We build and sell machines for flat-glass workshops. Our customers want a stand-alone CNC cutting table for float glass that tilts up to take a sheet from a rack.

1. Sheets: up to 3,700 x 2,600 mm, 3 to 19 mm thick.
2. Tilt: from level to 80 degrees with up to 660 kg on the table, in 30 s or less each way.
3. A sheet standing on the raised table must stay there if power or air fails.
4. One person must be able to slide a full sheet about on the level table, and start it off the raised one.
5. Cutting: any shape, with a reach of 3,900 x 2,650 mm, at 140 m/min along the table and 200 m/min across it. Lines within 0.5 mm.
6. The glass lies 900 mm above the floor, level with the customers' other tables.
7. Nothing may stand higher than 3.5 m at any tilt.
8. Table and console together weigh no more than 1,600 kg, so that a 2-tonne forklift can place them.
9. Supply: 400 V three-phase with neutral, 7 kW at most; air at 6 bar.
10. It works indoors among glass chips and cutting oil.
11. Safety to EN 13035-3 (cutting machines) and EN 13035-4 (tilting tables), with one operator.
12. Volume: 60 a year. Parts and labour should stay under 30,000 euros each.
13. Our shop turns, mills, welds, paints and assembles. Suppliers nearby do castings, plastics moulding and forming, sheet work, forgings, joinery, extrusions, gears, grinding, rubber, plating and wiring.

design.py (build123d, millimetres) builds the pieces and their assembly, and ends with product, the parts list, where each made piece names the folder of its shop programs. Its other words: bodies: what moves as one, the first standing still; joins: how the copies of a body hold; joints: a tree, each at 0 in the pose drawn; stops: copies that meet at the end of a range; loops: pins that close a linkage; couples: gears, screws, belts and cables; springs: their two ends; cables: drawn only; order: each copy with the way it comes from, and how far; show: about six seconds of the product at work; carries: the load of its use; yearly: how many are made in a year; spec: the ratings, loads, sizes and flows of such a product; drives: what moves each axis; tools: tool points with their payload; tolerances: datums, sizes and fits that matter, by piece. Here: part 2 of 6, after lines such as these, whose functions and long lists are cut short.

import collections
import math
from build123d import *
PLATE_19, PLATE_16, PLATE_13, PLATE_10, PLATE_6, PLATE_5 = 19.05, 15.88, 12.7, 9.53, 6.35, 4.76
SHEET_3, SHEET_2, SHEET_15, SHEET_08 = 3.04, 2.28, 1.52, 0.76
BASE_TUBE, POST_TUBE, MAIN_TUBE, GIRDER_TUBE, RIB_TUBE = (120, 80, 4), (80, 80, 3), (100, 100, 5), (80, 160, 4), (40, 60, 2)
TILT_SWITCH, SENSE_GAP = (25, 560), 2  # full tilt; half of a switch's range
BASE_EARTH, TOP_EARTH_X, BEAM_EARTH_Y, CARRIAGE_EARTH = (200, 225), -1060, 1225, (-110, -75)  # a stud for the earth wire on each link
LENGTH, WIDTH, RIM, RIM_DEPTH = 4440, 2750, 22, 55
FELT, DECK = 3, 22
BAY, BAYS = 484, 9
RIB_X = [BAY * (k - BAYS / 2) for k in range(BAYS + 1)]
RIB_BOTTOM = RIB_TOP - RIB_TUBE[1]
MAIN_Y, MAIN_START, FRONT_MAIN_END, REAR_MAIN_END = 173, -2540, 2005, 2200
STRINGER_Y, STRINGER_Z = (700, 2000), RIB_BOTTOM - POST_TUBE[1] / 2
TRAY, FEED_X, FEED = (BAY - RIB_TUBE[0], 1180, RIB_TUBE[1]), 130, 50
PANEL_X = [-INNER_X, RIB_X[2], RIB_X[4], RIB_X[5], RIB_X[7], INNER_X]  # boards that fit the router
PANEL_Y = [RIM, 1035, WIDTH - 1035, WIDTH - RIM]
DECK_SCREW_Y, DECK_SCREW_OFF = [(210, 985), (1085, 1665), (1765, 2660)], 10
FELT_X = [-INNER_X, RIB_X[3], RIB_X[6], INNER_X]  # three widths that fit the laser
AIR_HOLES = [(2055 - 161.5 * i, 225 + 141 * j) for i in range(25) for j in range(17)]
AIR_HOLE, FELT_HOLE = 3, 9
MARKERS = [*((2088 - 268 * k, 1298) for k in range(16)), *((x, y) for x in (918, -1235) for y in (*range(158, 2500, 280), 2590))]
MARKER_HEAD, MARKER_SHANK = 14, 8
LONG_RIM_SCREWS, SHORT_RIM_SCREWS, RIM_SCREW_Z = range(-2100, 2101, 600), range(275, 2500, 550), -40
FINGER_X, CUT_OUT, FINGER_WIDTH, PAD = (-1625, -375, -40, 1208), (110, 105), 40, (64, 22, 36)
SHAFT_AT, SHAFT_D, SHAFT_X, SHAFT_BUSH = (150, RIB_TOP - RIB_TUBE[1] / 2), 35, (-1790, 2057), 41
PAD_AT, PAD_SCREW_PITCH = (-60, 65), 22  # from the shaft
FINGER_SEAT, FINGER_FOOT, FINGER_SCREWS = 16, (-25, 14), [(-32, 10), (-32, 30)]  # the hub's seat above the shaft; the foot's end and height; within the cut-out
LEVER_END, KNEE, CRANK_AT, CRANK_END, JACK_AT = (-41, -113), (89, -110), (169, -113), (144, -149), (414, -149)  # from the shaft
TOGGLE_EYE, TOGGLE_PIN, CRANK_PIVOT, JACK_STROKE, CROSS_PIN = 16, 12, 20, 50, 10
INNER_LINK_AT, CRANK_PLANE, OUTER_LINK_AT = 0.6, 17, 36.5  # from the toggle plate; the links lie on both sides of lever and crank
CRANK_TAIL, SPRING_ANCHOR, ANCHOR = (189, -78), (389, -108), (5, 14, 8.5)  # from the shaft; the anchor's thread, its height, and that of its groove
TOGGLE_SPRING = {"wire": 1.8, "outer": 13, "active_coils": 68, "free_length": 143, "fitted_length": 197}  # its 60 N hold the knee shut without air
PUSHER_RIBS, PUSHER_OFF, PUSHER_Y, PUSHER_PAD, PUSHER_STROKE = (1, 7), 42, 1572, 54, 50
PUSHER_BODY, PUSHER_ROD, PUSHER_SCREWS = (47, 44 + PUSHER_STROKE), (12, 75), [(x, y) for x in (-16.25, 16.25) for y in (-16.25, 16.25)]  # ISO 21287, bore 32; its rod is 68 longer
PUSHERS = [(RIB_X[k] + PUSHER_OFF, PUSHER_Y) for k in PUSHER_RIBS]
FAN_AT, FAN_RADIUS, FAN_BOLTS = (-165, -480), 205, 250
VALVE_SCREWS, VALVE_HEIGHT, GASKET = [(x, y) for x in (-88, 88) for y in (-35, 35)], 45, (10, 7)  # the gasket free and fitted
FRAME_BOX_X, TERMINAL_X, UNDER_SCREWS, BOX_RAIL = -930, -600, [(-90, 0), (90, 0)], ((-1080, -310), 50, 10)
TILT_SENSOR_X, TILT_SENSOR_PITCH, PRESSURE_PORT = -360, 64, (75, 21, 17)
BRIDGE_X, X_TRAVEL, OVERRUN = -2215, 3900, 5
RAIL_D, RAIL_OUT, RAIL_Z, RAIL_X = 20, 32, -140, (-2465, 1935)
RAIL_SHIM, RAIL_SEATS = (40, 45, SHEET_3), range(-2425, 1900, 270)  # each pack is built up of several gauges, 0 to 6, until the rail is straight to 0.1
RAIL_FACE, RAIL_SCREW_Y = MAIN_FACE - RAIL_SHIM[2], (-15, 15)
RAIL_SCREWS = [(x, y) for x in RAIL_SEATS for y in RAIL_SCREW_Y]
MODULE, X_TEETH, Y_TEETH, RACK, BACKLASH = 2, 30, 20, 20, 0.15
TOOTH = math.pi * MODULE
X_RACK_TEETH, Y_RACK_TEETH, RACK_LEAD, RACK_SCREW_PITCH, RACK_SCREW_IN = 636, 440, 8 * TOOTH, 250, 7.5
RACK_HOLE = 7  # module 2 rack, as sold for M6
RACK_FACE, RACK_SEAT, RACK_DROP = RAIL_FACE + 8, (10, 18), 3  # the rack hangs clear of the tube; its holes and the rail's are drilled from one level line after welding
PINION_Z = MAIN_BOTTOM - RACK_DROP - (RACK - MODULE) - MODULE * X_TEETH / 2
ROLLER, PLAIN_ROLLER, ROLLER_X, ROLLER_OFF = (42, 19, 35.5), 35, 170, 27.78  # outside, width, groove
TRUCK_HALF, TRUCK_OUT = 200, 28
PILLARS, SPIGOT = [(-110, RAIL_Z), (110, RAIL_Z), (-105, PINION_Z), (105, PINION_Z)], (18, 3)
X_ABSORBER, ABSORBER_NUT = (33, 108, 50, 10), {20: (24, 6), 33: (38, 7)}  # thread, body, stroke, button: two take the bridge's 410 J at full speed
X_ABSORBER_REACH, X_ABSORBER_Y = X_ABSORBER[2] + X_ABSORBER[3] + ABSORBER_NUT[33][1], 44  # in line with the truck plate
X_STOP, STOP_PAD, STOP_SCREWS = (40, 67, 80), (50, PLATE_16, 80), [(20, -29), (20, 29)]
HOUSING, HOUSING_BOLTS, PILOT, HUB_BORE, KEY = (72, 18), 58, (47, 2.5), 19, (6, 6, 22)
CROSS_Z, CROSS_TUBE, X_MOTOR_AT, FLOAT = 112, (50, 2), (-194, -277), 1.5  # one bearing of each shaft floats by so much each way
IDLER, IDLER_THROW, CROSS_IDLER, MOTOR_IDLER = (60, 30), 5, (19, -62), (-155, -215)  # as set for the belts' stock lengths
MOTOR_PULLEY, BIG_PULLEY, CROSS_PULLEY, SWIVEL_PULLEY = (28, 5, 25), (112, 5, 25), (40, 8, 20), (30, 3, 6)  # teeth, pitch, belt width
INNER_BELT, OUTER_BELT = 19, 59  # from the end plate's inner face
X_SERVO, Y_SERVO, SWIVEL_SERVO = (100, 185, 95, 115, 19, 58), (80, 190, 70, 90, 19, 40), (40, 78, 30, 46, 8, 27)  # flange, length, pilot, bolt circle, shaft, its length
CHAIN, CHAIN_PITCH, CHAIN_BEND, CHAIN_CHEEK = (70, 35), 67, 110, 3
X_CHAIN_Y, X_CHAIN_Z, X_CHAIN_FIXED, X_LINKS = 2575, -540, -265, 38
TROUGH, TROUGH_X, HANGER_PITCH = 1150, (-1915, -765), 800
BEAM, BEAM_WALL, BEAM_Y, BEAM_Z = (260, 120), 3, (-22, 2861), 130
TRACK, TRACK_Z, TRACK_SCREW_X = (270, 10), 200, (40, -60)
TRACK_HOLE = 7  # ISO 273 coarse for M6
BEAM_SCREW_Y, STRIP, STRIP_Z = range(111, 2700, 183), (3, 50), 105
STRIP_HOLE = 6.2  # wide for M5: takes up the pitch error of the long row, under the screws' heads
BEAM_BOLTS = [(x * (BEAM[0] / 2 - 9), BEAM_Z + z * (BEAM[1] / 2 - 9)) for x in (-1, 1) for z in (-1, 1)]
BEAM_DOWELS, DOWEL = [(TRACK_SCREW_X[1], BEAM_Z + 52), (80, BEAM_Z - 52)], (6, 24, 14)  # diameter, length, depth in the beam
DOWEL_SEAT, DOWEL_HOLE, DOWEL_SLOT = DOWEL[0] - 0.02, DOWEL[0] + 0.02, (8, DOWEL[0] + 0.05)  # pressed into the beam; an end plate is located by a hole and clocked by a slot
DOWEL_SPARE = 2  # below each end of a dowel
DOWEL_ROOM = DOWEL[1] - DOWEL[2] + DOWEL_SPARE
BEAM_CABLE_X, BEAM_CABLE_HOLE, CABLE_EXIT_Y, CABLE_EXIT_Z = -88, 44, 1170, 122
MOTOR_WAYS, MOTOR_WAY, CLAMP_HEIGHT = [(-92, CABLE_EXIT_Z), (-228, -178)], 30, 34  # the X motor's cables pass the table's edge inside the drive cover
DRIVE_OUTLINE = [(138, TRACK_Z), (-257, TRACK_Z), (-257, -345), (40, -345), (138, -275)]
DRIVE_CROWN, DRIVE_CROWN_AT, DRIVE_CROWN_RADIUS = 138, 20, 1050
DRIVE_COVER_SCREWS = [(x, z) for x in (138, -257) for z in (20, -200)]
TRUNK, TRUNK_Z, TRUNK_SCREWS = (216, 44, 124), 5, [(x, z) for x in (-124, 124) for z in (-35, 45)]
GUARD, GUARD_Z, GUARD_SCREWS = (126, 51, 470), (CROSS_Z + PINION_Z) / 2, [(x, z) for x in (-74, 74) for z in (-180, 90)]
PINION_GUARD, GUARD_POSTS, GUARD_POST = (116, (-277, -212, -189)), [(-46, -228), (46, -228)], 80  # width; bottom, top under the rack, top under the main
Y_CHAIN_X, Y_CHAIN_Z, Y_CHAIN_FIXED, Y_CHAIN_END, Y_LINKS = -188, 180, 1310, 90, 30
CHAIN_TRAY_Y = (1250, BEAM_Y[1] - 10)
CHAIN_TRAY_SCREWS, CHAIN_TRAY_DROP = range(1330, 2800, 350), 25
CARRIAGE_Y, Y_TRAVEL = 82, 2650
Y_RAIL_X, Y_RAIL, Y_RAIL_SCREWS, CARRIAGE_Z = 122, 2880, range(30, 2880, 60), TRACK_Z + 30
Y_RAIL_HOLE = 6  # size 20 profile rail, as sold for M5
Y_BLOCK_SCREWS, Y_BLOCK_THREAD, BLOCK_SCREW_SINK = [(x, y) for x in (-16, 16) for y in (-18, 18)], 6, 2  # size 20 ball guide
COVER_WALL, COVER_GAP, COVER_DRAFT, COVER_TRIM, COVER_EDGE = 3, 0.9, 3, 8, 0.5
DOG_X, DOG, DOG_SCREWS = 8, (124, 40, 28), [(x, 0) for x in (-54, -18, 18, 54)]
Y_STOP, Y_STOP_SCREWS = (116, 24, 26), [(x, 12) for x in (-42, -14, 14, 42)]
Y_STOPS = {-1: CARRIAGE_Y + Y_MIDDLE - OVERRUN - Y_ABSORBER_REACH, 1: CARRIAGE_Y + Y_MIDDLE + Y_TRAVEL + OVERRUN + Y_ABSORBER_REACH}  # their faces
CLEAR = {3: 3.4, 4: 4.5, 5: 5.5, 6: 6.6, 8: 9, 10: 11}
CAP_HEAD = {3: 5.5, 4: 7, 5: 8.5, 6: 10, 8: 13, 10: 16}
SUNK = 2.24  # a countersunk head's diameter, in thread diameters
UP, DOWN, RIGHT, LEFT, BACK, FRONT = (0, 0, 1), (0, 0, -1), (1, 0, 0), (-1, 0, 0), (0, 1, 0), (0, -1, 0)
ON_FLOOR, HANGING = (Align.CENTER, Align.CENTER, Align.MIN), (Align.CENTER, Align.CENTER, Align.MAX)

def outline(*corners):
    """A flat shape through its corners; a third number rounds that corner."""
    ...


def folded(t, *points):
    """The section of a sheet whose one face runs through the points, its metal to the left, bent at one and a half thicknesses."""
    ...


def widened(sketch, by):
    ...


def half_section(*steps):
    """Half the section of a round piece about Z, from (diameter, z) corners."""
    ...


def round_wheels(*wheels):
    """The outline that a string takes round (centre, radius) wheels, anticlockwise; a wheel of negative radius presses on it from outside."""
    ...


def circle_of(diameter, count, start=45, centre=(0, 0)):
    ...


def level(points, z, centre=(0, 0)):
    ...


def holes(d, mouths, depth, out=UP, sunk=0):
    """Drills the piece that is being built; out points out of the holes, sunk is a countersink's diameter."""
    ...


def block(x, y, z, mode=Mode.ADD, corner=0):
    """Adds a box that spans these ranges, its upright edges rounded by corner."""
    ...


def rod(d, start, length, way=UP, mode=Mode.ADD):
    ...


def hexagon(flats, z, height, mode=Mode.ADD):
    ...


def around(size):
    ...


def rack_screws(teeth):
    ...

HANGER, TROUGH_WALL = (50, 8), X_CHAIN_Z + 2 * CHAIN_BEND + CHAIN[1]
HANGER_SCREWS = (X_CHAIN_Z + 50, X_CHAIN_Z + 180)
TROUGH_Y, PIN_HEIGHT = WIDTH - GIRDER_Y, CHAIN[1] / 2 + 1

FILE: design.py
CHAIN_SCREWS, BRACKET_FLOOR = [(-CHAIN_PITCH / 2, y) for y in around(36)], 4  # from the pin of an end bracket


def make_chain_trough():
    """One of two lengths; the chain leans on its tall wall when the top is tilted."""
    with BuildPart() as piece:
        extrude(Plane.YZ * folded(SHEET_15, (0, TROUGH_WALL - X_CHAIN_Z), (0, -SHEET_15), (92, -SHEET_15), (92, 45)), TROUGH / 2, both=True)
        holes(CLEAR[6], [(x, 0, z - X_CHAIN_Z) for x in around(HANGER_PITCH) for z in HANGER_SCREWS], SHEET_15, FRONT)
        holes(CLEAR[5], [(X_CHAIN_FIXED - TROUGH_X[1] - x, X_CHAIN_Y - TROUGH_Y + y, 0) for x, y in CHAIN_SCREWS], SHEET_15)
    return piece.part


def make_air_tray():
    """Half of a bay's air chamber; its open end, at y = 0, meets the other half over the air main. Its sides are sealed to the ribs, its lip to the deck, and its closed corners with a bead."""
    (width, length, height), t = TRAY, SHEET_08
    with BuildPart() as piece:
        extrude(Plane.XZ * folded(t, (-width / 2, height), (-width / 2, 0), (width / 2, 0), (width / 2, height)), 3 * t - length)
        extrude(Plane.YZ * folded(t, (length - 3 * t, 0), (length, 0), (length, height), (length - 15, height)), width / 2 - t - 0.1, both=True)
        for side in (-1, 1):
            block(sorted((side * (width / 2 - 3 * t), side * width)), (length - 3 * t, length + t), (-t, 4 * t), mode=Mode.SUBTRACT)  # relief where the bends meet
            block(sorted((side * (width / 2 - t), side * width / 2)), (length - 3 * t, length), (4 * t, height))
        holes(FEED, [(x, 0, t) for x in around(2 * FEED_X)], t)
    return piece.part


def make_pusher_tray():
    with BuildPart() as piece:
        add(make_air_tray())
        holes(PUSHER_ROD[0] + 1, [(PUSHER_OFF - BAY / 2, PUSHER_Y - WIDTH / 2, SHEET_08)], SHEET_08)
    return piece.part


def within(points, x, y):
    return [p for p in points if x[0] < p[0] < x[1] and y[0] < p[1] < y[1]]


def deck_screws(column, row):
    edges = [RIB_X[0] if column == 0 else PANEL_X[column] + DECK_SCREW_OFF, RIB_X[-1] if column == len(PANEL_X) - 2 else PANEL_X[column + 1] - DECK_SCREW_OFF]
    return [(x, y) for x in edges for y in DECK_SCREW_Y[row]]


def board_with_cut_outs(x, y):
    """The outline of a board or width of felt, notched for the supports."""
    notch, half, front = RIM + CUT_OUT[1], CUT_OUT[0] / 2, [(x[0], y[0]), (x[1], y[0])]
    for at in FINGER_X if y[0] == RIM else ():
        corners = [(at - half, RIM), (at - half, notch, 8), (at + half, notch, 8), (at + half, RIM)]
        if x[0] < at - half and at + half < x[1]:
            front[-1:-1] = corners
        elif at - half < x[1] < at + half:
            front[-1:] = [*corners[:2], (x[1], notch)]
        elif at - half < x[0] < at + half:
            front[:1] = [(x[0], notch), *corners[2:]]
    return outline(*front, (x[1], y[1]), (x[0], y[1]))


def make_deck_panel(column, row):
    """Drawn in the top's x and y, its upper face at z = 0."""
    x, y = PANEL_X[column:column + 2], PANEL_Y[row:row + 2]
    with BuildPart() as piece:
        extrude(board_with_cut_outs(x, y), -DECK)
        holes(AIR_HOLE, level(within(AIR_HOLES, x, y), 0), DECK)
        holes(CLEAR[5], level(deck_screws(column, row), 0), DECK, sunk=SUNK * 5)
        if markers := within(MARKERS, x, y):
            holes(MARKER_SHANK, level(markers, 0), DECK)
        if pushers := within(PUSHERS, x, y):
            holes(PUSHER_PAD + 4, level(pushers, 0), math.ceil(1 - PUSHER_PAD_Z - FELT))
            holes(PUSHER_ROD[0] + 1, level(pushers, 0), DECK)
    return piece.part


def make_felt(width):
    x, y = FELT_X[width:width + 2], (RIM, WIDTH - RIM)
    with BuildPart() as piece:
        with BuildSketch():
            add(board_with_cut_outs(x, y))
            for points, d in ((AIR_HOLES, FELT_HOLE), (MARKERS, MARKER_HEAD + 0.5), (PUSHERS, PUSHER_PAD + 4)):
                if within(points, x, y):
                    with Locations(*within(points, x, y)):
                        Circle(d / 2, mode=Mode.SUBTRACT)
        extrude(amount=FELT)
    return piece.part


MARKER = [(MARKER_SHANK - 0.9, 12), (MARKER_SHANK - 0.1, 11.6), (MARKER_SHANK - 0.1, 0), (MARKER_HEAD, 0), (MARKER_HEAD, -2.2)]


def make_marker():
    with BuildPart() as piece:
        revolve(half_section((AIR_HOLE, 12), *MARKER, (AIR_HOLE, -2.2)), Axis.Z)
    return piece.part


def rim_strip(length, screws):
    """Mitred at both ends, its outer face toward -y."""
    with BuildPart() as piece:
        extrude(outline((-length / 2, -RIM / 2), (length / 2, -RIM / 2), (length / 2 - RIM, RIM / 2), (RIM - length / 2, RIM / 2)), RIM_DEPTH / 2, both=True)
        with BuildSketch(Plane.YZ):
            RectangleRounded(RIM, RIM_DEPTH, 3)
        extrude(amount=length, both=True, mode=Mode.INTERSECT)
        holes(CLEAR[5], [(x, -RIM / 2, RIM_SCREW_Z + RIM_DEPTH / 2 + 0.5) for x in screws], RIM, FRONT, SUNK * 5)
    return piece.part


def make_long_rim():
    return rim_strip(LENGTH, LONG_RIM_SCREWS)


def make_short_rim():
    return rim_strip(WIDTH, [y - WIDTH / 2 for y in SHORT_RIM_SCREWS])


# ---- sheet supports

TOGGLE_X = FRONT_MAIN_END + PLATE_13 + CRANK_PLANE
LEVER_X = TOGGLE_X + PLATE_19 / 2


def make_support_shaft():
    """Drawn in the top's x."""
    with BuildPart() as piece:
        rod(SHAFT_D, (SHAFT_X[0], 0, 0), SHAFT_X[1] - SHAFT_X[0], RIGHT)
        holes(CROSS_PIN, [(x, 0, SHAFT_D / 2) for x in FINGER_X], SHAFT_D)
        holes(CROSS_PIN, [(LEVER_X, SHAFT_D / 2, 0)], SHAFT_D, BACK)
    return piece.part


FINGER_HUB = 26


def make_finger_hub():
    """Drawn about the shaft, in the top's y and z. It stays on the shaft; its nose reaches into the cut-out."""
    throat, nose = ((FINGER_FOOT[0], FINGER_SEAT + 10), -10), ((PAD_AT[0], FINGER_SEAT - 4), 4)
    with BuildPart() as piece:
        extrude(round_wheels(((0, 0), FINGER_HUB), throat, nose), FINGER_WIDTH, dir=UP)
        holes(SHAFT_D + 0.05, [(0, 0, FINGER_WIDTH)], FINGER_WIDTH)
        holes(CROSS_PIN, [(0, FINGER_HUB, FINGER_WIDTH / 2)], 2 * FINGER_HUB, BACK)
        holes(8, [(y, FINGER_SEAT, z) for y, z in FINGER_SCREWS], 21, BACK)
    return piece.part


def make_finger():
    """Drawn like its hub, from which it unscrews through the cut-out."""
    face, top, (end, foot) = PAD_AT[0], PAD_AT[1] + PAD[2] / 2, FINGER_FOOT
    with BuildPart() as piece:
        extrude(outline((end, FINGER_SEAT), (end, FINGER_SEAT + foot, 1), (face, FINGER_SEAT + foot, 12), (face, top, 1), (face - 20, top, 4), (face - 20, FINGER_SEAT, 14)), FINGER_WIDTH)
        holes(CLEAR[8], [(y, FINGER_SEAT + foot, z) for y, z in FINGER_SCREWS], foot, BACK)
        holes(CLEAR[5], [(face - 20, PAD_AT[1], FINGER_WIDTH / 2 + z) for z in around(PAD_SCREW_PITCH)], 20, LEFT)
    return piece.part


def make_finger_pad():
    with BuildPart() as piece:
        with BuildSketch(Plane.YZ):
            RectangleRounded(PAD[1], PAD[2], 2)
        extrude(amount=PAD[0] / 2, both=True)
        holes(5, [(x, -PAD[1] / 2, 0) for x in around(PAD_SCREW_PITCH)], 19, FRONT)
    return piece.part


def make_support_lever():
    with BuildPart() as piece:
        extrude(round_wheels(((0, 0), 28), (LEVER_END, TOGGLE_EYE)), PLATE_19)
        holes(SHAFT_D + 0.05, [(0, 0, PLATE_19)], PLATE_19)
        holes(CROSS_PIN, [(28, 0, PLATE_19 / 2)], 60, RIGHT)
        holes(TOGGLE_PIN, [(*LEVER_END, PLATE_19)], PLATE_19)
    return piece.part


def toggle_link(thickness, hole):
    with BuildPart() as piece:
        extrude(round_wheels((LEVER_END, TOGGLE_EYE), (KNEE, TOGGLE_EYE)), thickness)
        holes(hole, level([LEVER_END, KNEE], thickness), thickness)
    return piece.part


def make_inner_link():
    return toggle_link(PLATE_16, 10)


def make_outer_link():
    return toggle_link(PLATE_10, TOGGLE_PIN)


def make_toggle_crank():
    with BuildPart() as piece:
        extrude(widened(outline(KNEE, CRANK_END, CRANK_AT), TOGGLE_EYE), PLATE_19)
        extrude(round_wheels((CRANK_AT, TOGGLE_EYE - 1), (CRANK_TAIL, 8)), PLATE_19)
        holes(CRANK_PIVOT, [(*CRANK_AT, PLATE_19)], PLATE_19)
        holes(TOGGLE_PIN, [(*KNEE, PLATE_19)], PLATE_19)
        holes(10, [(*CRANK_END, PLATE_19)], PLATE_19)
        holes(ANCHOR[0], [(*CRANK_TAIL, PLATE_19)], PLATE_19)
    return piece.part


def make_spring_anchor():
    d, height, groove = ANCHOR
    with BuildPart() as piece:
        revolve(half_section((0, -9), (d, -9), (d, groove - 1), (d - 2, groove), (d, groove + 1), (d, height), (0, height)), Axis.Z)
        hexagon(7, 0, 1.5)
    return piece.part


def make_toggle_spring():
    return coil(TOGGLE_SPRING)


CRANK_STUB = [(CRANK_PIVOT - 1, OUTER_LINK_AT), (CRANK_PIVOT - 0.05, OUTER_LINK_AT - 0.5), (CRANK_PIVOT - 0.05, CRANK_PLANE - 0.5), (36, CRANK_PLANE - 0.5), (36, 0)]


def make_crank_stub():
    with BuildPart() as piece:
        revolve(half_section((10.5, OUTER_LINK_AT), *CRANK_STUB, (10.5, 0)), Axis.Z)
    return piece.part


COLLAR = (SHAFT_D + 0.05, 56, 16)


def make_shaft_collar():
    with BuildPart() as piece:
        revolve(half_section((COLLAR[0], 0), (COLLAR[1], 0), (COLLAR[1], COLLAR[2] - 0.5), (COLLAR[1] - 1, COLLAR[2]), (COLLAR[0] + 1, COLLAR[2]), (COLLAR[0], COLLAR[2] - 0.5)), Axis.Z)
        holes(8, [(0, COLLAR[1] / 2, COLLAR[2] / 2)], COLLAR[1] / 2, BACK)
    return piece.part


JACK_LENGTH = math.dist(CRANK_END, JACK_AT)


def make_support_jack_barrel():
    """Its rear eye at the origin, across x; it points along z."""
    with BuildPart() as piece:
        rod(26, (-PLATE_19 / 2, 0, 0), PLATE_19, RIGHT)
        revolve(half_section((0, 0), (16, 0), (16, 20), (38, 20), (38, 150), (28, 150), (28, 170), (0, 170)), Axis.Z)
        for z in (35, 135):
            rod(12, (0, -15, z), 18, FRONT)  # air ports
        rod(32, (0, 0, 45), 20 + JACK_STROKE + 0.5, mode=Mode.SUBTRACT)
        holes(12.06, [(0, 0, 170)], 60)
        holes(TOGGLE_PIN, [(PLATE_19 / 2, 0, 0)], PLATE_19, RIGHT)
    return piece.part


def make_support_jack_rod():
    with BuildPart() as piece:
        rod(26, (-PLATE_19 / 2, 0, JACK_LENGTH), PLATE_19, RIGHT)
        rod(12, (0, 0, 45 + JACK_STROKE), JACK_LENGTH - 45 - JACK_STROKE)
        rod(31.94, (0, 0, 45 + JACK_STROKE), 20)
        rod(17, (0, 0, JACK_LENGTH - 40), 32)
        hexagon(17, JACK_LENGTH - 45, 5)  # lock nut of the eye, which is set on the rod's thread
        holes(TOGGLE_PIN, [(PLATE_19 / 2, 0, JACK_LENGTH)], PLATE_19, RIGHT)
    return piece.part


PUSHER_Z = RIB_BOTTOM - PLATE_10
PUSHER_PAD_Z, PUSHER_PAD_HEIGHT = PUSHER_Z + PUSHER_ROD[1], 17.5


def make_pusher_barrel():
    """Its front face at z = 0."""
    side, length = PUSHER_BODY
    with BuildPart() as piece:
        block(around(side), around(side), (-length, 0), corner=5)
        for z in (-8, 8 - length):
            rod(11, (side / 2, 0, z), 12, RIGHT)  # air ports
        block(around(6), (side / 2, side / 2 + 5), (15 - length, 45 - length))  # sensor of the home position
        rod(32, (0, 0, 10 - length), 20 + PUSHER_STROKE, mode=Mode.SUBTRACT)
        holes(PUSHER_ROD[0] + 0.06, [(0, 0, 0)], 30)
        holes(CLEAR[5], level(PUSHER_SCREWS, 0), length)
    return piece.part


def make_pusher_rod():
    """Drawn home, with the standard's female thread M8."""
    (d, reach), low = PUSHER_ROD, 10 - PUSHER_BODY[1]
    with BuildPart() as piece:
        revolve(half_section((0, low), (31.94, low), (31.94, low + 20), (d, low + 20), (d, reach), (0, reach)), Axis.Z)
        holes(8, [(0, 0, reach)], 16)
    return piece.part


def make_pusher_pad():
    """Its screw lies 1 under the face that meets the glass."""
    height = PUSHER_PAD_HEIGHT
    with BuildPart() as piece:
        revolve(half_section((0, 0), (PUSHER_PAD, 0), (PUSHER_PAD, height - 3), (PUSHER_PAD - 6, height), (0, height)), Axis.Z)
        holes(CLEAR[8], [(0, 0, height)], height, sunk=SUNK * 8 + 2)
    return piece.part


def make_fan_valve():
    with BuildPart() as piece:
        block(around(210), around(100), (-VALVE_HEIGHT, 0), corner=8)
        block((105, 175), around(50), (-VALVE_HEIGHT, -3), corner=4)  # rotary air actuator of the flap
        block(around(112), around(56), (-VALVE_HEIGHT, 0), corner=20, mode=Mode.SUBTRACT)
        rod(8, (-60, 0, -VALVE_HEIGHT / 2), 120, RIGHT)
        block(around(80), around(2), (-VALVE_HEIGHT + 2, -2))  # the flap, open
        holes(CLEAR[8], level(VALVE_SCREWS, 0), VALVE_HEIGHT)
    return piece.part


FAN_OUTLET = STRINGER_Z - BASE_TUBE[1] / 2 - PLATE_13 - VALVE_HEIGHT - GASKET[1]


def make_fan():
    """Its motor points along -z from the casing's back at z = 0; y is the top's z."""
    x, top, middle = -FAN_AT[0], FAN_OUTLET - FAN_AT[1], BASE_TUBE[0] / 2
    with BuildPart() as piece:
        rod(2 * FAN_RADIUS, (0, 0, 0), 108)
        block((x - 66, x + 66), (0, top), (middle - 46, middle + 46))
        rod(150, (0, 0, 108), 25)
        rod(2 * FAN_RADIUS - 8, (0, 0, 16), 86, mode=Mode.SUBTRACT)
        block((x - 56, x + 56), (10, top), (middle - 28, middle + 28), mode=Mode.SUBTRACT)
        rod(140, (0, 0, 100), 33, mode=Mode.SUBTRACT)
        rod(380, (0, 0, 16), 6)  # impeller
        with PolarLocations(130, 10):
            Box(110, 3, 80, align=ON_FLOOR)
        for y in range(-60, 61, 15):
            block(around(2 * math.sqrt(73 ** 2 - y ** 2)), (y - 2, y + 2), (130, 133))  # inlet guard
        revolve(half_section((0, 0), (200, 0), (200, -14), (172, -14), (172, -230), (182, -230), (182, -290), (0, -290)), Axis.Z)
        block(around(80), (60, 90), (-170, -70), corner=3)  # terminal box
        holes(10, level(circle_of(FAN_BOLTS, 4), 0), 15, DOWN)
    return piece.part


def make_valve_terminal():
    with BuildPart() as piece:
        block(around(200), around(70), (0, 4), corner=4)
        block(around(150), around(70), (0, 28))
        for x in range(-60, 61, 40):
            block((x - 12, x + 12), around(110), (28, 62), corner=2)
        holes(CLEAR[5], level(UNDER_SCREWS, 4), 4)
        holes(10, [PRESSURE_PORT], 11, RIGHT)
    return piece.part


# ---- rails and racks

def make_x_rail():
    """A 20 mm shaft on its aluminium support; its base on z = 0, drawn in the top's x."""
    with BuildPart() as piece:
        extrude(Plane.YZ.offset(RAIL_X[0]) * outline((-22.5, 0), (22.5, 0), (22.5, 5), (9, 5), (4, RAIL_OUT - 6), (-4, RAIL_OUT - 6), (-9, 5), (-22.5, 5)), RAIL_X[1] - RAIL_X[0])
        rod(RAIL_D, (RAIL_X[0], 0, RAIL_OUT), RAIL_X[1] - RAIL_X[0], RIGHT)
        holes(CLEAR[5], level(RAIL_SCREWS, 5), 5)
    return piece.part


def make_rail_shim():
    length, width, pack = RAIL_SHIM
    with BuildPart() as piece:
        block(around(length), around(width), (0, pack), corner=2)
        holes(CLEAR[5], [(0, y, pack) for y in RAIL_SCREW_Y], pack)
    return piece.part


def rack(teeth):
    """Along x, its back on y = 0, its teeth toward +y; it ends in the middle of a gap."""
    slope, pitch_line = math.tan(math.radians(20)), RACK - MODULE
    root, tip = TOOTH / 4 + 1.25 * MODULE * slope, TOOTH / 4 - MODULE * slope
    flanks = [((k + 0.5) * TOOTH + x, y) for k in range(teeth) for x, y in ((-root, pitch_line - 1.25 * MODULE), (-tip, RACK), (tip, RACK), (root, pitch_line - 1.25 * MODULE))]
    mouths = [(x, RACK_SCREW_IN, RACK) for x in rack_screws(teeth)]
    with BuildPart() as piece:
        extrude(outline((teeth * TOOTH, 0), (0, 0), (0, flanks[0][1]), *flanks, (teeth * TOOTH, flanks[0][1])), RACK)
        with Locations(*mouths):
            CounterBoreHole(RACK_HOLE / 2, 5.5, 4, RACK)
    return piece.part


def make_x_rack():
    return rack(X_RACK_TEETH)


def make_y_rack():
    return rack(Y_RACK_TEETH)


X_SWITCH_AT, SWITCH_PLATE_SCREWS = -X_ABSORBER_REACH - OVERRUN - 4, [(7, z) for z in around(34)]  # the truck slides over the switch's face at the end of its travel
X_SWITCH_FACE = RAIL_SHIM[2] + RAIL_OUT + TRUCK_OUT + SENSE_GAP - STOP_PAD[1]


def make_stop_pad():
    """Drawn like the X stop, which it carries."""
    length, thickness, width = STOP_PAD
    with BuildPart() as piece:
        block([X_STOP[0] / 2 + x for x in around(length)], (-thickness, 0), around(width))
        holes(10, [(x, 0, z) for x, z in STOP_SCREWS], thickness, BACK)
    return piece.part

def make_x_stop():
    """Its back lies on its pad at y = 0, and its face at x = 0 looks at the truck."""
    length, height, width = X_STOP
    with BuildPart() as piece:
        block((0, length), (0, height), around(width))
        holes(X_ABSORBER[0] + 0.5, [(0, X_ABSORBER_Y, 0)], length, LEFT)
        holes(CLEAR[10], [(x, height, z) for x, z in STOP_SCREWS], height, BACK)
        holes(4, [(x, height, z) for x, z in SWITCH_PLATE_SCREWS], 10, BACK)
    return piece.part


def make_switch_plate():
    """Drawn in the X stop's x and z."""
    tip = X_SWITCH_AT - 12
    with BuildPart() as piece:
        extrude(outline((13, 23, 4), (-10, 23, 4), (-30, 13, 6), (tip, 13, 6), (tip, -13, 6), (-30, -13, 6), (-10, -23, 4), (13, -23, 4)), PLATE_5)
        holes(12, [(X_SWITCH_AT, 0, PLATE_5)], PLATE_5)  # M12 x 1
        holes(CLEAR[4], level(SWITCH_PLATE_SCREWS, PLATE_5), PLATE_5)
    return piece.part


def make_x_absorber():
    """Its body runs down from z = 0; body and plunger as one piece."""
    d, body, stroke, button = X_ABSORBER
    with BuildPart() as piece:
        revolve(half_section((0, -body), (d - 2, -body), (d, 1 - body), (d, 0), (10, 0), (10, stroke), (25, stroke), (25, stroke + button), (0, stroke + button)), Axis.Z)
    return piece.part


def make_absorber_nut(d):
    return hexagon_nut(d, *ABSORBER_NUT[d])


def chain_frame(x):
    """The middle of a link: two cheeks and two cross bars round the cables."""
    (width, height), reach = CHAIN, CHAIN_PITCH / 2 - PIN_HEIGHT
    block((x - reach, x + reach), around(width), around(height))
    block((x - reach, x + reach), around(width - 4 * CHAIN_CHEEK - 0.4), around(height - 4), mode=Mode.SUBTRACT)


def chain_cheeks(x, toward, outer):
    """The cheeks at one end of a link: outer ones with eyes, or inner ones with pins."""
    face = CHAIN[0] / 2 - (0 if outer else CHAIN_CHEEK + 0.2)
    for side in (-1, 1):
        block(sorted((x, x + toward * PIN_HEIGHT)), sorted((side * face, side * (face - CHAIN_CHEEK))), around(CHAIN[1]))
        rod(CHAIN[1], (x, side * face, 0), CHAIN_CHEEK, (0, -side, 0))
        rod(12.1 if outer else 12, (x, side * (face - CHAIN_CHEEK), 0), 2 * CHAIN_CHEEK, (0, side, 0), Mode.SUBTRACT if outer else Mode.ADD)


def make_chain_link():
    """Its eyes at the origin, its pins one pitch along x."""
    with BuildPart() as piece:
        chain_frame(CHAIN_PITCH / 2)
        chain_cheeks(0, 1, True)
        chain_cheeks(CHAIN_PITCH, -1, False)
    return piece.part


def chain_bracket(outer):
    """Open above, with a comb to which the cables are tied."""
    end, floor = PIN_HEIGHT - CHAIN_PITCH, (-PIN_HEIGHT, BRACKET_FLOOR - PIN_HEIGHT)
    with BuildPart() as piece:
        chain_frame(-CHAIN_PITCH / 2)
        block((end, -PIN_HEIGHT), around(CHAIN[0] - 4 * CHAIN_CHEEK - 0.4), (0, CHAIN[1]), mode=Mode.SUBTRACT)
        chain_cheeks(0, -1, outer)
        block((end, -PIN_HEIGHT), around(CHAIN[0]), floor)
        for y in range(-20, 21, 10):
            block((end - 12, end), (y - 3, y + 3), floor)
        holes(CLEAR[5], level(CHAIN_SCREWS, floor[1]), BRACKET_FLOOR)
    return piece.part


def make_fixed_chain_bracket():
    return chain_bracket(False)


def make_moving_chain_bracket():
    return chain_bracket(True)

# ================================================================ bridge
# Pieces of the two ends are drawn with y as the top's z, and z outward from the end plate's inner face.

BEAM_LENGTH = BEAM_Y[1] - BEAM_Y[0]
FRONT_REACH, REAR_REACH = RAIL_FACE - RAIL_OUT - BEAM_Y[0], BEAM_Y[1] - (WIDTH - RAIL_FACE + RAIL_OUT)  # from an end plate to its rail
PINION_IN = RAIL_OUT + RACK_FACE - RAIL_FACE + RACK - 1  # from a rail to the far face of its pinion
SHAFT_CENTRES, TRAY_SCREW_Z = [(0, PINION_Z), (0, CROSS_Z)], Y_CHAIN_Z - CHAIN_TRAY_DROP


def beam_section():
    """Outline and the two chambers, in x and z about the middle: cables behind the web, the cross shaft in front of it."""
    x, z, (back, land), low, high = BEAM[0] / 2, BEAM[1] / 2, sorted(TRACK_SCREW_X), STRIP_Z - BEAM_Z, TRAY_SCREW_Z - BEAM_Z
    ix, iz, bx, bz = x - BEAM_WALL, z - BEAM_WALL, x - 18, z - 18
    outside = [(sx * (x - c), sz * (z - d)) for sx, sz, steps in ((1, 1, 1), (-1, 1, -1), (-1, -1, 1), (1, -1, -1)) for c, d in ((0, 2), (2, 0))[::steps]]
    rear = [(-ix, -bz), (-bx, -bz), (-bx, -iz), (back - 1.5, -iz), (back - 1.5, z - 24), (back - 8, z - 16), (back - 8, iz), (-bx, iz), (-bx, bz), (-ix, bz),
            (-ix, high + 8), (8 - x, high + 8), (8 - x, high - 8), (-ix, high - 8)]
    boss = BEAM_DOWELS[1][0]
    front = [(back + 1.5, -iz), (boss - 8, -iz), (boss - 8, 16 - z), (boss + 8, 16 - z), (boss + 8, -iz), (bx, -iz), (bx, -bz), (ix, -bz), (ix, low - 8), (x - 8, low - 8), (x - 8, low + 8), (ix, low + 8), (ix, bz), (bx, bz), (bx, iz),
             (land + 8, iz), (land + 8, z - 10), (land - 8, z - 10), (land - 8, iz), (back + 8, iz), (back + 8, z - 16), (back + 1.5, z - 24)]
    return outside, [rear, front]


BEAM_CABLE_WAYS = [((BEAM_CABLE_X, BEAM_LENGTH - 25, -BEAM[1] / 2), DOWN), ((-BEAM[0] / 2, CABLE_EXIT_Y - BEAM_Y[0], CABLE_EXIT_Z - BEAM_Z), LEFT)]


def make_beam():
    """Along y, from its front end."""
    (outside, chambers), x, z, along = beam_section(), BEAM[0] / 2, BEAM[1] / 2, [y - BEAM_Y[0] for y in BEAM_SCREW_Y]
    with BuildPart() as piece:
        extrude(Plane.XZ * outline(*outside), -BEAM_LENGTH)
        for chamber in chambers:
            extrude(Plane.XZ * outline(*chamber), -BEAM_LENGTH, mode=Mode.SUBTRACT)
        for across, depth in zip(TRACK_SCREW_X, (10, 14)):
            holes(6, [(across, y, z) for y in along], depth)
        holes(5, [(x, y, STRIP_Z - BEAM_Z) for y in along], 8, RIGHT)
        holes(5, [(-x, y - BEAM_Y[0], TRAY_SCREW_Z - BEAM_Z) for y in (BEAM_EARTH_Y, *CHAIN_TRAY_SCREWS)], 8, LEFT)
        for mouth, out in BEAM_CABLE_WAYS:
            holes(BEAM_CABLE_HOLE, [mouth], BEAM_WALL, out)
        for y, out in ((0, FRONT), (BEAM_LENGTH, BACK)):
            holes(8, [(bx, y, bz - BEAM_Z) for bx, bz in BEAM_BOLTS], 26, out)
            holes(DOWEL_SEAT, [(bx, y, bz - BEAM_Z) for bx, bz in BEAM_DOWELS], DOWEL[2] + DOWEL_SPARE, out)
    return piece.part


Y_RAIL_START, Y_RACK_START = BEAM_Y[0], CARRIAGE_Y - RACK_LEAD


def make_track_plate():
    """Drawn in the bridge's x and y, its upper face at z = 0."""
    with BuildPart() as piece:
        block(around(TRACK[0]), BEAM_Y, (-TRACK[1], 0))
        holes(TRACK_HOLE, [(x, y, 0) for x in TRACK_SCREW_X for y in BEAM_SCREW_Y], TRACK[1], sunk=SUNK * 6)
        holes(5, [(Y_RAIL_X, Y_RAIL_START + y, 0) for y in Y_RAIL_SCREWS], TRACK[1])
        holes(6, [(RACK_SCREW_IN - TRACK[0] / 2, Y_RACK_START + Y_RACK_TEETH * TOOTH - y, 0) for y in rack_screws(Y_RACK_TEETH)], TRACK[1])
        holes(8, [(DOG_X + x, face + way * y, 0) for way, face in Y_STOPS.items() for x, y in Y_STOP_SCREWS], TRACK[1])
    return piece.part


def make_y_stop():
    """The carriage's absorbers meet its face at y = 0."""
    width, depth, height = Y_STOP
    with BuildPart() as piece:
        block(around(width), (0, depth), (0, height))
        holes(CLEAR[8], level(Y_STOP_SCREWS, height), height, sunk=SUNK * 8)
    return piece.part


def make_guard_strip():
    with BuildPart() as piece:
        block(around(STRIP[0]), (BEAM_Y[0] + 5, BEAM_Y[1] - 5), (-32, STRIP[1] - 32))
        holes(STRIP_HOLE, [(STRIP[0] / 2, y, 0) for y in BEAM_SCREW_Y], STRIP[0], RIGHT)
    return piece.part


def make_chain_tray():
    """Drawn in the bridge's y, from the beam's rear face and the chain's underside."""
    with BuildPart() as piece:
        extrude(Plane.XZ.offset(-CHAIN_TRAY_Y[1]) * folded(SHEET_2, (0, -40), (0, 0), (-96, 0)), CHAIN_TRAY_Y[1] - CHAIN_TRAY_Y[0])
        holes(CLEAR[5], [(0, y, -CHAIN_TRAY_DROP) for y in CHAIN_TRAY_SCREWS], SHEET_2, RIGHT)
        holes(CLEAR[5], [(Y_CHAIN_X + BEAM[0] / 2 + x, Y_CHAIN_FIXED + y, 0) for y, x in CHAIN_SCREWS], SHEET_2)
    return piece.part


def housing_screws(centre):
    return circle_of(HOUSING_BOLTS, 3, 90, centre)


def idler_screw(centre):
    return centre[0] - IDLER_THROW * (centre == MOTOR_IDLER), centre[1] + IDLER_THROW * (centre == CROSS_IDLER)


def dowel_slot(hand):
    """Lies round the second dowel and points at the first, so that their distance is free."""
    first, second = (Vector(hand * x, y) for x, y in BEAM_DOWELS)
    with BuildSketch(Plane(second, x_dir=first - second, z_dir=UP)) as slot:
        SlotOverall(*DOWEL_SLOT)
    return slot.sketch


def end_plate_holes(hand):
    """hand: -1 at the rear, where the plate's x runs against the bridge's."""
    holes(8, [(*idler_screw(CROSS_IDLER), PLATE_16)], PLATE_16)
    holes(CLEAR[8], level(BEAM_BOLTS, PLATE_16), PLATE_16)
    holes(DOWEL_HOLE, [(hand * x, y, 0) for x, y in BEAM_DOWELS[:1]], DOWEL_ROOM, DOWN)
    extrude(dowel_slot(hand), DOWEL_ROOM, dir=UP, mode=Mode.SUBTRACT)
    holes(CLEAR[10], level(PILLARS, PLATE_16), PLATE_16)
    holes(SPIGOT[0], level(PILLARS, 0), SPIGOT[1] + 0.5, DOWN)
    holes(35, level(SHAFT_CENTRES, PLATE_16), PLATE_16)
    holes(PILOT[0], level(SHAFT_CENTRES, 0), PILOT[1], DOWN)
    holes(CLEAR[6], [p for centre in SHAFT_CENTRES for p in level(housing_screws(centre), PLATE_16)], PLATE_16, sunk=SUNK * 6)


def drive_outline():
    return outline(*((x, y, 38) for x, y in DRIVE_OUTLINE[1:]), (*DRIVE_OUTLINE[0], 24))


CLAMP_PLANE, CLAMP_SCREW = Plane((Vector(MOTOR_WAYS[0]) + Vector(MOTOR_WAYS[1])) / 2, x_dir=Vector(MOTOR_WAYS[1]) - Vector(MOTOR_WAYS[0]), z_dir=UP).offset(PLATE_16), -22
MOTOR_CABLES = [(9, -4.5), (7, 5.5)]  # diameter and place in the clamp: power and brake, encoder


def make_cable_clamp():
    """The cables pass along x."""
    with BuildPart() as piece:
        block(around(14), around(26), (0, CLAMP_HEIGHT + 9), corner=2)
        block(around(14), (CLAMP_SCREW - 7, 0), (0, 4), corner=2)
        for d, y in MOTOR_CABLES:
            holes(d, [(7, y, CLAMP_HEIGHT)], 14, RIGHT)
        holes(CLEAR[5], [(0, CLAMP_SCREW, 4)], 4)
    return piece.part


def make_front_end_plate():
    with BuildPart() as piece:
        extrude(drive_outline(), PLATE_16)
        end_plate_holes(1)
        holes(MOTOR_WAY, level(MOTOR_WAYS, PLATE_16), PLATE_16)
        holes(5, [CLAMP_PLANE.from_local_coords((0, CLAMP_SCREW, 0))], PLATE_16)
        holes(X_SERVO[2] + 0.5, [(*X_MOTOR_AT, PLATE_16)], PLATE_16)
        holes(8, level([*circle_of(X_SERVO[3], 4, centre=X_MOTOR_AT), idler_screw(MOTOR_IDLER)], PLATE_16), PLATE_16)
        for x, y in DRIVE_COVER_SCREWS:
            holes(5, [(x, y, PLATE_16 / 2)], 14, RIGHT if x > 0 else LEFT)
    return piece.part


def make_rear_end_plate():
    half = TRACK[0] / 2
    with BuildPart() as piece:
        extrude(outline((-half, TRACK_Z, 4), (-half, -300, 30), (half, -300, 30), (half, TRACK_Z, 4)), PLATE_16)
        end_plate_holes(-1)
        holes(5, level(TRUNK_SCREWS + GUARD_SCREWS, PLATE_16), PLATE_16)
    return piece.part


ROLLERS = [(x, RAIL_Z + y) for x in around(2 * ROLLER_X) for y in around(2 * ROLLER_OFF)]
ARM_SCREWS = [(x, -272) for x in (-62, -22)]


def make_truck_plate():
    """Its face toward the rail is z = 0."""
    top, low = RIB_BOTTOM - 8, 2 * RAIL_Z - RIB_BOTTOM + 8
    with BuildPart() as piece:
        extrude(outline((-TRUCK_HALF, top, 6), (-TRUCK_HALF, low, 6), (-135, low, 15), (-118, -284, 25), (118, -284, 25), (135, low, 15), (TRUCK_HALF, low, 6), (TRUCK_HALF, top, 6)), PLATE_16)
        holes(12, level(ROLLERS, PLATE_16), PLATE_16)
        holes(10, level(PILLARS, PLATE_16), PLATE_16)
        holes(SPIGOT[0], level(PILLARS, PLATE_16), SPIGOT[1] + 0.5)
        holes(6, level(ARM_SCREWS, PLATE_16), PLATE_16)
        holes(5, level(GUARD_POSTS, PLATE_16), PLATE_16)
        holes(35, [(0, PINION_Z, PLATE_16)], PLATE_16)
        holes(PILOT[0], [(0, PINION_Z, PLATE_16)], PILOT[1])
        holes(CLEAR[6], level(housing_screws((0, PINION_Z)), 0), PLATE_16, DOWN, SUNK * 6)
    return piece.part


ROLLER_STUD = (PLATE_16, 32)


def track_roller(outside, off=0):
    """Its eccentric stud goes in below z = 0, and is turned by the socket in its end; off: the tread from the stud, as set."""
    (shank, end), low = ROLLER_STUD, TRUCK_OUT - PLATE_16 - ROLLER[1] / 2
    with BuildPart() as piece:
        revolve(half_section((0, -end), (12, -end), (12, -shank), (11.98, -shank), (11.98, 0), (22, 0), (22, low), (0, low)), Axis.Z)
        rod(outside, (off, 0, low), ROLLER[1])
        hexagon(6, -end, 6, Mode.SUBTRACT)
    return piece.part


def make_guide_roller():
    """In front, where the groove guides the bridge and carries it when the top is tilted."""
    with BuildPart() as piece:
        add(track_roller(ROLLER[0]))
        with Locations((0, 0, TRUCK_OUT - PLATE_16)):
            Torus((ROLLER[2] + RAIL_D) / 2 + 0.3, RAIL_D / 2 + 0.3, mode=Mode.SUBTRACT)
    return piece.part


def make_plain_roller():
    """At the rear, where the bridge floats across its rail."""
    return track_roller(PLAIN_ROLLER, (ROLLER[2] - PLAIN_ROLLER) / 2)


def make_pinion_guard():
    """Drawn like the truck plate, from the ends of its posts."""
    (width, (low, under_rack, under_main)), t, deep = PINION_GUARD, SHEET_15, GUARD_POST - 11.5
    with BuildPart() as piece:
        extrude(Plane.XZ.offset(-under_main) * folded(t, (-width / 2, deep), (-width / 2, -t), (width / 2, -t), (width / 2, deep)), under_main - low - 3 * t)
        extrude(Plane.YZ * folded(t, (low, deep), (low, -t), (under_rack, -t)), width / 2 - 3 * t, both=True)
        block(around(2 * width), (under_rack, 0), (-2 * t, 34), mode=Mode.SUBTRACT)
        holes(CLEAR[5], level(GUARD_POSTS, 0), t)
    return piece.part


def make_guard_post():
    return hexagon_post(5, 8, GUARD_POST, 10)


def pillar(length, outside, bore):
    with BuildPart() as piece:
        revolve(half_section((bore, 0), (outside, 0), (outside, length), (bore, length)), Axis.Z)
    return piece.part


def coil(spring):
    return pillar(spring["fitted_length"], spring["outer"], spring["outer"] - 2 * spring["wire"])


PILLAR = (30, 12)


def pillar_end(shoulder, way):
    """From the tip of the spigot to the shoulder."""
    d, tip = SPIGOT[0] - 0.03, shoulder + way * SPIGOT[1]
    return [(d - 1, tip), (d, tip - way * 0.5), (d, shoulder), (PILLAR[0], shoulder)]


def spigot_pillar(length):
    low, high = pillar_end(0, -1), pillar_end(length, 1)
    with BuildPart() as piece:
        revolve(half_section((PILLAR[1], low[0][1]), *low, *high[::-1], (PILLAR[1], high[0][1])), Axis.Z)
    return piece.part


def make_front_pillar():
    return spigot_pillar(FRONT_REACH - TRUCK_OUT)


def make_rear_pillar():
    return spigot_pillar(REAR_REACH - TRUCK_OUT)


BEARING_6004, BEARING_6001 = (20, 42, 12, 27), (12, 28, 8, 17.1)  # bore, outside, width, outside of the inner ring


def housing_bore(play):
    floor = HOUSING[1] - BEARING_6004[2] - 2 * play
    return [(BEARING_6004[1] + 1, HOUSING[1]), (BEARING_6004[1], HOUSING[1] - 0.5), (BEARING_6004[1], floor), (35, floor), (35, 0)]


HOUSING_FACE, BEARING_BACK = HOUSING[1] - PILOT[1], BEARING_6004[2] - PILOT[1]  # from the plate's face
HOUSING_OUTSIDE = [(PILOT[0] - 1, HOUSING[1]), (PILOT[0] - 0.03, HOUSING[1] - 0.5), (PILOT[0] - 0.03, HOUSING_FACE), (HOUSING[0], HOUSING_FACE), (HOUSING[0], 0)]


def bearing_housing(play):
    """Its seat opens toward +z, where its pilot enters the plate that closes it."""
    with BuildPart() as piece:
        revolve(half_section(*housing_bore(play), *HOUSING_OUTSIDE[::-1]), Axis.Z)
        holes(6, level(housing_screws((0, 0)), HOUSING_FACE), HOUSING_FACE)
    return piece.part


def make_bearing_housing():
    return bearing_housing(0)


def make_floating_housing():
    return bearing_housing(FLOAT)


def journal(shoulder, end):
    """A shaft's end from its tip inward: hub seat, bearing seat, shoulder."""
    way, hub = math.copysign(1, end - shoulder), HUB_BORE - 0.02
    return [(hub - 1.6, end), (hub, end - way * 0.8), (hub, shoulder + way * 14), (BEARING_6004[0] + 0.012, shoulder + way * 12.5), (BEARING_6004[0] + 0.012, shoulder), (24, shoulder)]


def keyways(places):
    """Cuts key seats on the +x side of the shaft that is being built."""
    with BuildSketch(Plane.YZ.offset(HUB_BORE / 2 - 3.5)) as seats:
        with Locations(*((0, z) for z in places)):
            SlotOverall(KEY[2], KEY[0], rotation=90)
    extrude(seats.sketch, KEY[1], mode=Mode.SUBTRACT)


def pulley_length(pulley):
    return pulley[2] + 14


OUTER_END, INNER_END = OUTER_BELT + pulley_length(CROSS_PULLEY), INNER_BELT + pulley_length(CROSS_PULLEY)
FRONT_KEYS, REAR_KEYS = (INNER_BELT + 14, OUTER_BELT + 14), (INNER_BELT + 14,)


def pinion_shaft_ends(reach, end):
    return journal(-BEARING_BACK - FLOAT, end), journal(TRUCK_OUT - reach + BEARING_BACK, -reach - PINION_IN)


def pinion_shaft(reach, end, keys):
    outer, inner = pinion_shaft_ends(reach, end)
    with BuildPart() as piece:
        revolve(half_section((0, end), *outer, *inner[::-1], (0, inner[0][1])), Axis.Z)
        keyways([*keys, inner[0][1] + 14])
    return piece.part


def make_front_pinion_shaft():
    return pinion_shaft(FRONT_REACH, OUTER_END, FRONT_KEYS)


def make_rear_pinion_shaft():
    return pinion_shaft(REAR_REACH, INNER_END, REAR_KEYS)


STUB_COLLAR, STUB_PLUG = (-40, -46), (CROSS_TUBE[0] - 2 * CROSS_TUBE[1] - 0.1, -70)


def stub_ends(end, play):
    return ([*journal(-BEARING_BACK - play, end), (24, STUB_COLLAR[0]), (CROSS_TUBE[0], STUB_COLLAR[0])],
            [(STUB_PLUG[0] - 2, STUB_PLUG[1]), (STUB_PLUG[0], STUB_PLUG[1] + 1), (STUB_PLUG[0], STUB_COLLAR[1]), (CROSS_TUBE[0], STUB_COLLAR[1])])


def cross_stub(end, key, play=0):
    outer, inner = stub_ends(end, play)
    with BuildPart() as piece:
        revolve(half_section((0, end), *outer, *inner[::-1], (0, STUB_PLUG[1])), Axis.Z)
        keyways([key])
    return piece.part


def make_front_stub():
    return cross_stub(OUTER_END, FRONT_KEYS[-1])


def make_rear_stub():
    return cross_stub(INNER_END, REAR_KEYS[-1], FLOAT)


def make_cross_tube():
    length = BEAM_LENGTH + 2 * STUB_COLLAR[1]
    with BuildPart() as piece:
        add(pillar(length, CROSS_TUBE[0], CROSS_TUBE[0] - 2 * CROSS_TUBE[1]))
        holes(3.5, [(CROSS_TUBE[0] / 2, 0, 80)], CROSS_TUBE[0] / 2, RIGHT)  # vent for welding
    return piece.part


def make_key():
    """DIN 6885 A, lying on its seat's floor."""
    with BuildPart() as piece:
        with BuildSketch(Plane.YZ.offset(HUB_BORE / 2 - 3.5)):
            SlotOverall(KEY[2], KEY[0], rotation=90)
        extrude(amount=KEY[1])
    return piece.part


KEYWAY_TO, PINION_HUB = HUB_BORE / 2 + 2.8, 14


def hub_bore(d, length, screw_z, outside):
    """Bore, keyway toward +x and set screw hole toward -x, in the wheel that is being built."""
    holes(d, [(0, 0, length)], length)
    if d == HUB_BORE:
        block((0, KEYWAY_TO), around(KEY[0]), (0, length), mode=Mode.SUBTRACT)
    holes(5 if d == HUB_BORE else 4, [(-outside / 2, 0, screw_z)], outside / 2, LEFT)


def gear_outline(teeth):
    """Involute teeth of 20 degrees, the first toward +x."""
    pitch = MODULE * teeth / 2
    base, root, tip = pitch * math.cos(math.radians(20)), pitch - 1.25 * MODULE, pitch + MODULE
    involute = lambda r: math.tan(a := math.acos(min(1, base / r))) - a
    half = lambda r: (TOOTH / 2 - BACKLASH) / (2 * pitch) + involute(pitch) - involute(r)
    foot = max(base, root + 0.45 * MODULE)
    flank = [(r, half(r)) for r in (foot, (foot + tip) / 2, tip)]
    fillet_end = flank[0][1] + 0.3 * MODULE / root
    with BuildSketch() as shape:
        with BuildLine():
            for k in range(teeth):
                at = lambda r, a: (r * math.cos(a + 2 * math.pi * k / teeth), r * math.sin(a + 2 * math.pi * k / teeth))
                for side in (-1, 1):
                    ThreePointArc(*(at(r, side * a) for r, a in flank))
                    ThreePointArc(at(foot, side * flank[0][1]), at(root + 0.13 * MODULE, side * (flank[0][1] + 0.09 * MODULE / root)), at(root, side * fillet_end))
                Line(at(tip, -flank[2][1]), at(tip, flank[2][1]))
                Line(at(root, fillet_end), at(root, 2 * math.pi / teeth - fillet_end))
        make_face()
    return shape.sketch


def pinion_hub(teeth):
    return min(40, MODULE * teeth - 8)


def pinion(teeth):
    with BuildPart() as piece:
        extrude(gear_outline(teeth), RACK, dir=UP)
        rod(pinion_hub(teeth), (0, 0, RACK), PINION_HUB)
        hub_bore(HUB_BORE, RACK + PINION_HUB, RACK + PINION_HUB / 2, pinion_hub(teeth))
    return piece.part


def make_x_pinion():
    return pinion(X_TEETH)


def make_y_pinion():
    return pinion(Y_TEETH)


def pulley_radius(pulley):
    return pulley[0] * pulley[1] / math.pi / 2 - 0.115 * pulley[1]


def timing_pulley(pulley, bore):
    (teeth, pitch, belt), radius, hub = pulley, pulley_radius(pulley), bore + 14
    with BuildPart() as piece:
        with BuildSketch():
            Circle(radius)
            with PolarLocations(radius - 0.1 * pitch, teeth):
                Circle(0.3 * pitch, mode=Mode.SUBTRACT)
        extrude(amount=belt + 4)
        for z in (0, belt + 3):
            rod(2 * radius + pitch, (0, 0, z), 1)
        rod(hub, (0, 0, belt + 4), 10)
        hub_bore(bore, pulley_length(pulley), belt + 9, hub)
    return piece.part


def make_motor_pulley():
    return timing_pulley(MOTOR_PULLEY, HUB_BORE)


def make_big_pulley():
    return timing_pulley(BIG_PULLEY, HUB_BORE)


def make_cross_pulley():
    return timing_pulley(CROSS_PULLEY, HUB_BORE)


def timing_belt(a, pulley_a, b, pulley_b, *idlers):
    """Its back only, with its idler on the way from b to a; the teeth that lie in the pulleys' grooves are left off."""
    thickness = 0.35 * pulley_a[1]
    with BuildPart() as piece:
        for back, mode in ((thickness, Mode.ADD), (0, Mode.SUBTRACT)):
            wheels = (a, pulley_radius(pulley_a) + back), (b, pulley_radius(pulley_b) + back), *((at, back - thickness - IDLER[0] / 2) for at in idlers)
            extrude(Pos(0, 0, 2) * round_wheels(*wheels), pulley_a[2], dir=UP, mode=mode)
    return piece.part


def make_motor_belt():
    return timing_belt(X_MOTOR_AT, MOTOR_PULLEY, SHAFT_CENTRES[0], BIG_PULLEY, MOTOR_IDLER)


def make_cross_belt():
    return timing_belt(SHAFT_CENTRES[1], CROSS_PULLEY, SHAFT_CENTRES[0], CROSS_PULLEY, CROSS_IDLER)


IDLER_HUB = IDLER[1] + 6


def make_belt_idler():
    """Its eccentric hub is turned by the hexagon, then clamped by the screw at +x."""
    with BuildPart() as piece:
        rod(26, (0, 0, 0), 3)
        rod(IDLER[0], (0, 0, 3), IDLER[1] - 2)
        hexagon(24, 3, IDLER_HUB - 3)
        holes(8.5, [(IDLER_THROW, 0, IDLER_HUB)], IDLER_HUB)
    return piece.part


def make_idler_spacer():
    return pillar(OUTER_BELT - INNER_BELT, 30, 8.5)


SERVO_SCREW, FLAT = {100: 8, 80: 6, 40: 4}, 0.5


def servo_stator(flange, length, pilot, bolts, shaft, _):
    """Flange face at z = 0, plugs toward +x."""
    screw, plate = SERVO_SCREW[flange], flange / 10
    with BuildPart() as piece:
        block(around(flange), around(flange), (-length, 0), corner=flange / 20)
        rod(pilot - 0.02, (0, 0, 0), 2.5)  # h7
        holes(CAP_HEAD[screw] + flange / 12, level(circle_of(bolts + flange / 25, 4), -length), length - plate, DOWN)
        holes(CLEAR[screw], level(circle_of(bolts, 4), 0), plate)
        for z in (-0.9 * length, -0.65 * length):
            block((flange / 2, 0.7 * flange), around(0.3 * flange), (z, z + 0.16 * length), corner=1.5)  # encoder plug; power and brake plug
        rod(0.46 * flange, (0, 0, -0.62 * length), 0.44 * length, mode=Mode.SUBTRACT)
        holes(shaft + 0.04, [(0, 0, 2.5)], 0.8 * length)
    return piece.part


def servo_rotor(flange, length, pilot, bolts, shaft, reach):
    with BuildPart() as piece:
        rod(shaft, (0, 0, -0.75 * length), 0.75 * length + reach)
        rod(0.45 * flange, (0, 0, -0.62 * length + 0.05), 0.44 * length - 0.1)
        if shaft == HUB_BORE:
            block((0, HUB_BORE / 2 + 2.5), around(KEY[0]), (reach - 30, reach - 3))  # its key
        else:
            block((-shaft, FLAT - shaft / 2), around(shaft), (reach - 14, reach), mode=Mode.SUBTRACT)  # its flat
    return piece.part


def make_x_motor():
    return servo_stator(*X_SERVO)


def make_x_motor_rotor():
    return servo_rotor(*X_SERVO)


def cover_body(inner, depth, edge, wall, crown=None):
    """A drawn shape over an outline, wall further out than the cover's inside: drafted, its top edges rounded, and running on under z = 0, where it is trimmed."""
    rim = widened(inner, COVER_GAP + wall + round(COVER_TRIM * math.tan(math.radians(COVER_DRAFT)), 2))
    with BuildPart() as body:
        extrude(Pos(0, 0, -COVER_TRIM) * rim, depth - COVER_WALL + wall + COVER_TRIM + 5 * bool(crown), taper=COVER_DRAFT)
        if crown:
            at, radius = crown
            rod(2 * (radius - COVER_WALL + wall), (-500, at, depth - radius), 1000, RIGHT, Mode.INTERSECT)
        fillet(max((f for f in body.faces() if f.normal_at().Z > 0.7), key=lambda f: f.area).edges(), edge - COVER_WALL + wall)
    return body.part


def drive_cover_body(wall):
    return cover_body(drive_outline(), DRIVE_CROWN, 18, wall, (DRIVE_CROWN_AT, DRIVE_CROWN_RADIUS))


COVER_OUT = COVER_GAP + COVER_WALL


def make_drive_cover():
    with BuildPart() as piece:
        add(drive_cover_body(COVER_WALL))
        add(drive_cover_body(0), mode=Mode.SUBTRACT)
        split(bisect_by=Plane.XY.offset(COVER_EDGE))
        for x, y in DRIVE_COVER_SCREWS:
            holes(CLEAR[5], [(x + math.copysign(COVER_OUT, x), y, PLATE_16 / 2)], 2 * COVER_WALL, RIGHT if x > 0 else LEFT)
    return piece.part


def hat(size, flange, screws, centre, closed=False, t=SHEET_15, screw=5):
    """A channel along y with its two flanges on z = 0, its ends open or folded shut."""
    width, height, length = size
    with BuildPart() as piece:
        extrude(Plane.XZ.offset(-centre) * folded(t, (-flange, 0), (t - width / 2, 0), (t - width / 2, height - t), (width / 2 - t, height - t), (width / 2 - t, 0), (flange, 0)),
                length / 2 - 3 * t * closed, both=True)
        if closed:
            near, far = (centre + y for y in around(length - 2 * t))
            extrude(Plane.YZ * folded(t, (near, 1), (near, height - t), (far, height - t), (far, 1)), width / 2 - 3 * t, both=True)
        holes(CLEAR[screw], level(screws, t), t)
    return piece.part


def make_cable_trunk():
    return hat(TRUNK, TRACK[0] / 2 - 2, TRUNK_SCREWS, TRUNK_Z)


def make_belt_guard():
    return hat(GUARD, 84, GUARD_SCREWS, GUARD_Z, closed=True)


ARM_Z, ARM_REACH = X_CHAIN_Z + 2 * CHAIN_BEND, BEAM_Y[1] - REAR_REACH + TRUCK_OUT - PLATE_16 - X_CHAIN_Y


def make_chain_arm():
    """Drawn like the rear truck plate, on whose rail side it lies."""
    with BuildPart() as piece:
        extrude(Plane.YZ.offset(-76) * folded(PLATE_5, (-258, 0), (ARM_Z - PLATE_5, 0), (ARM_Z - PLATE_5, -ARM_REACH - 32)), 68)
        holes(CLEAR[6], level(ARM_SCREWS, 0), PLATE_5)
        holes(CLEAR[5], [(x, ARM_Z, y - ARM_REACH) for x, y in CHAIN_SCREWS], PLATE_5, BACK)
    return piece.part


def make_y_rail():
    """Size 20 profile rail along y."""
    half = [(10, 0), (10, 6), (8, 8), (8, 11), (10, 13), (10, 16), (8.5, 17.5)]
    with BuildPart() as piece:
        extrude(Plane.XZ * outline(*half, *((-x, z) for x, z in half[::-1])), -Y_RAIL)
        holes(Y_RAIL_HOLE, [(0, y, 17.5) for y in Y_RAIL_SCREWS], 17.5)
        holes(9.5, [(0, y, 17.5) for y in Y_RAIL_SCREWS], 8.5)
    return piece.part


def make_y_block():
    half = [(10.03, 0), (10.03, 6.01), (8.03, 8.01), (8.03, 10.99), (10.03, 12.99), (10.03, 16.01), (8.51, 17.53)]
    with BuildPart() as piece:
        block(around(44), around(51), (4.6, 30))
        block(around(43), around(77), (4.6, 29))  # return caps and wipers
        extrude(Plane.XZ * outline(*half, *((-x, z) for x, z in half[::-1])), 40, both=True, mode=Mode.SUBTRACT)
        holes(5, level(Y_BLOCK_SCREWS, 30), Y_BLOCK_THREAD)
    return piece.part
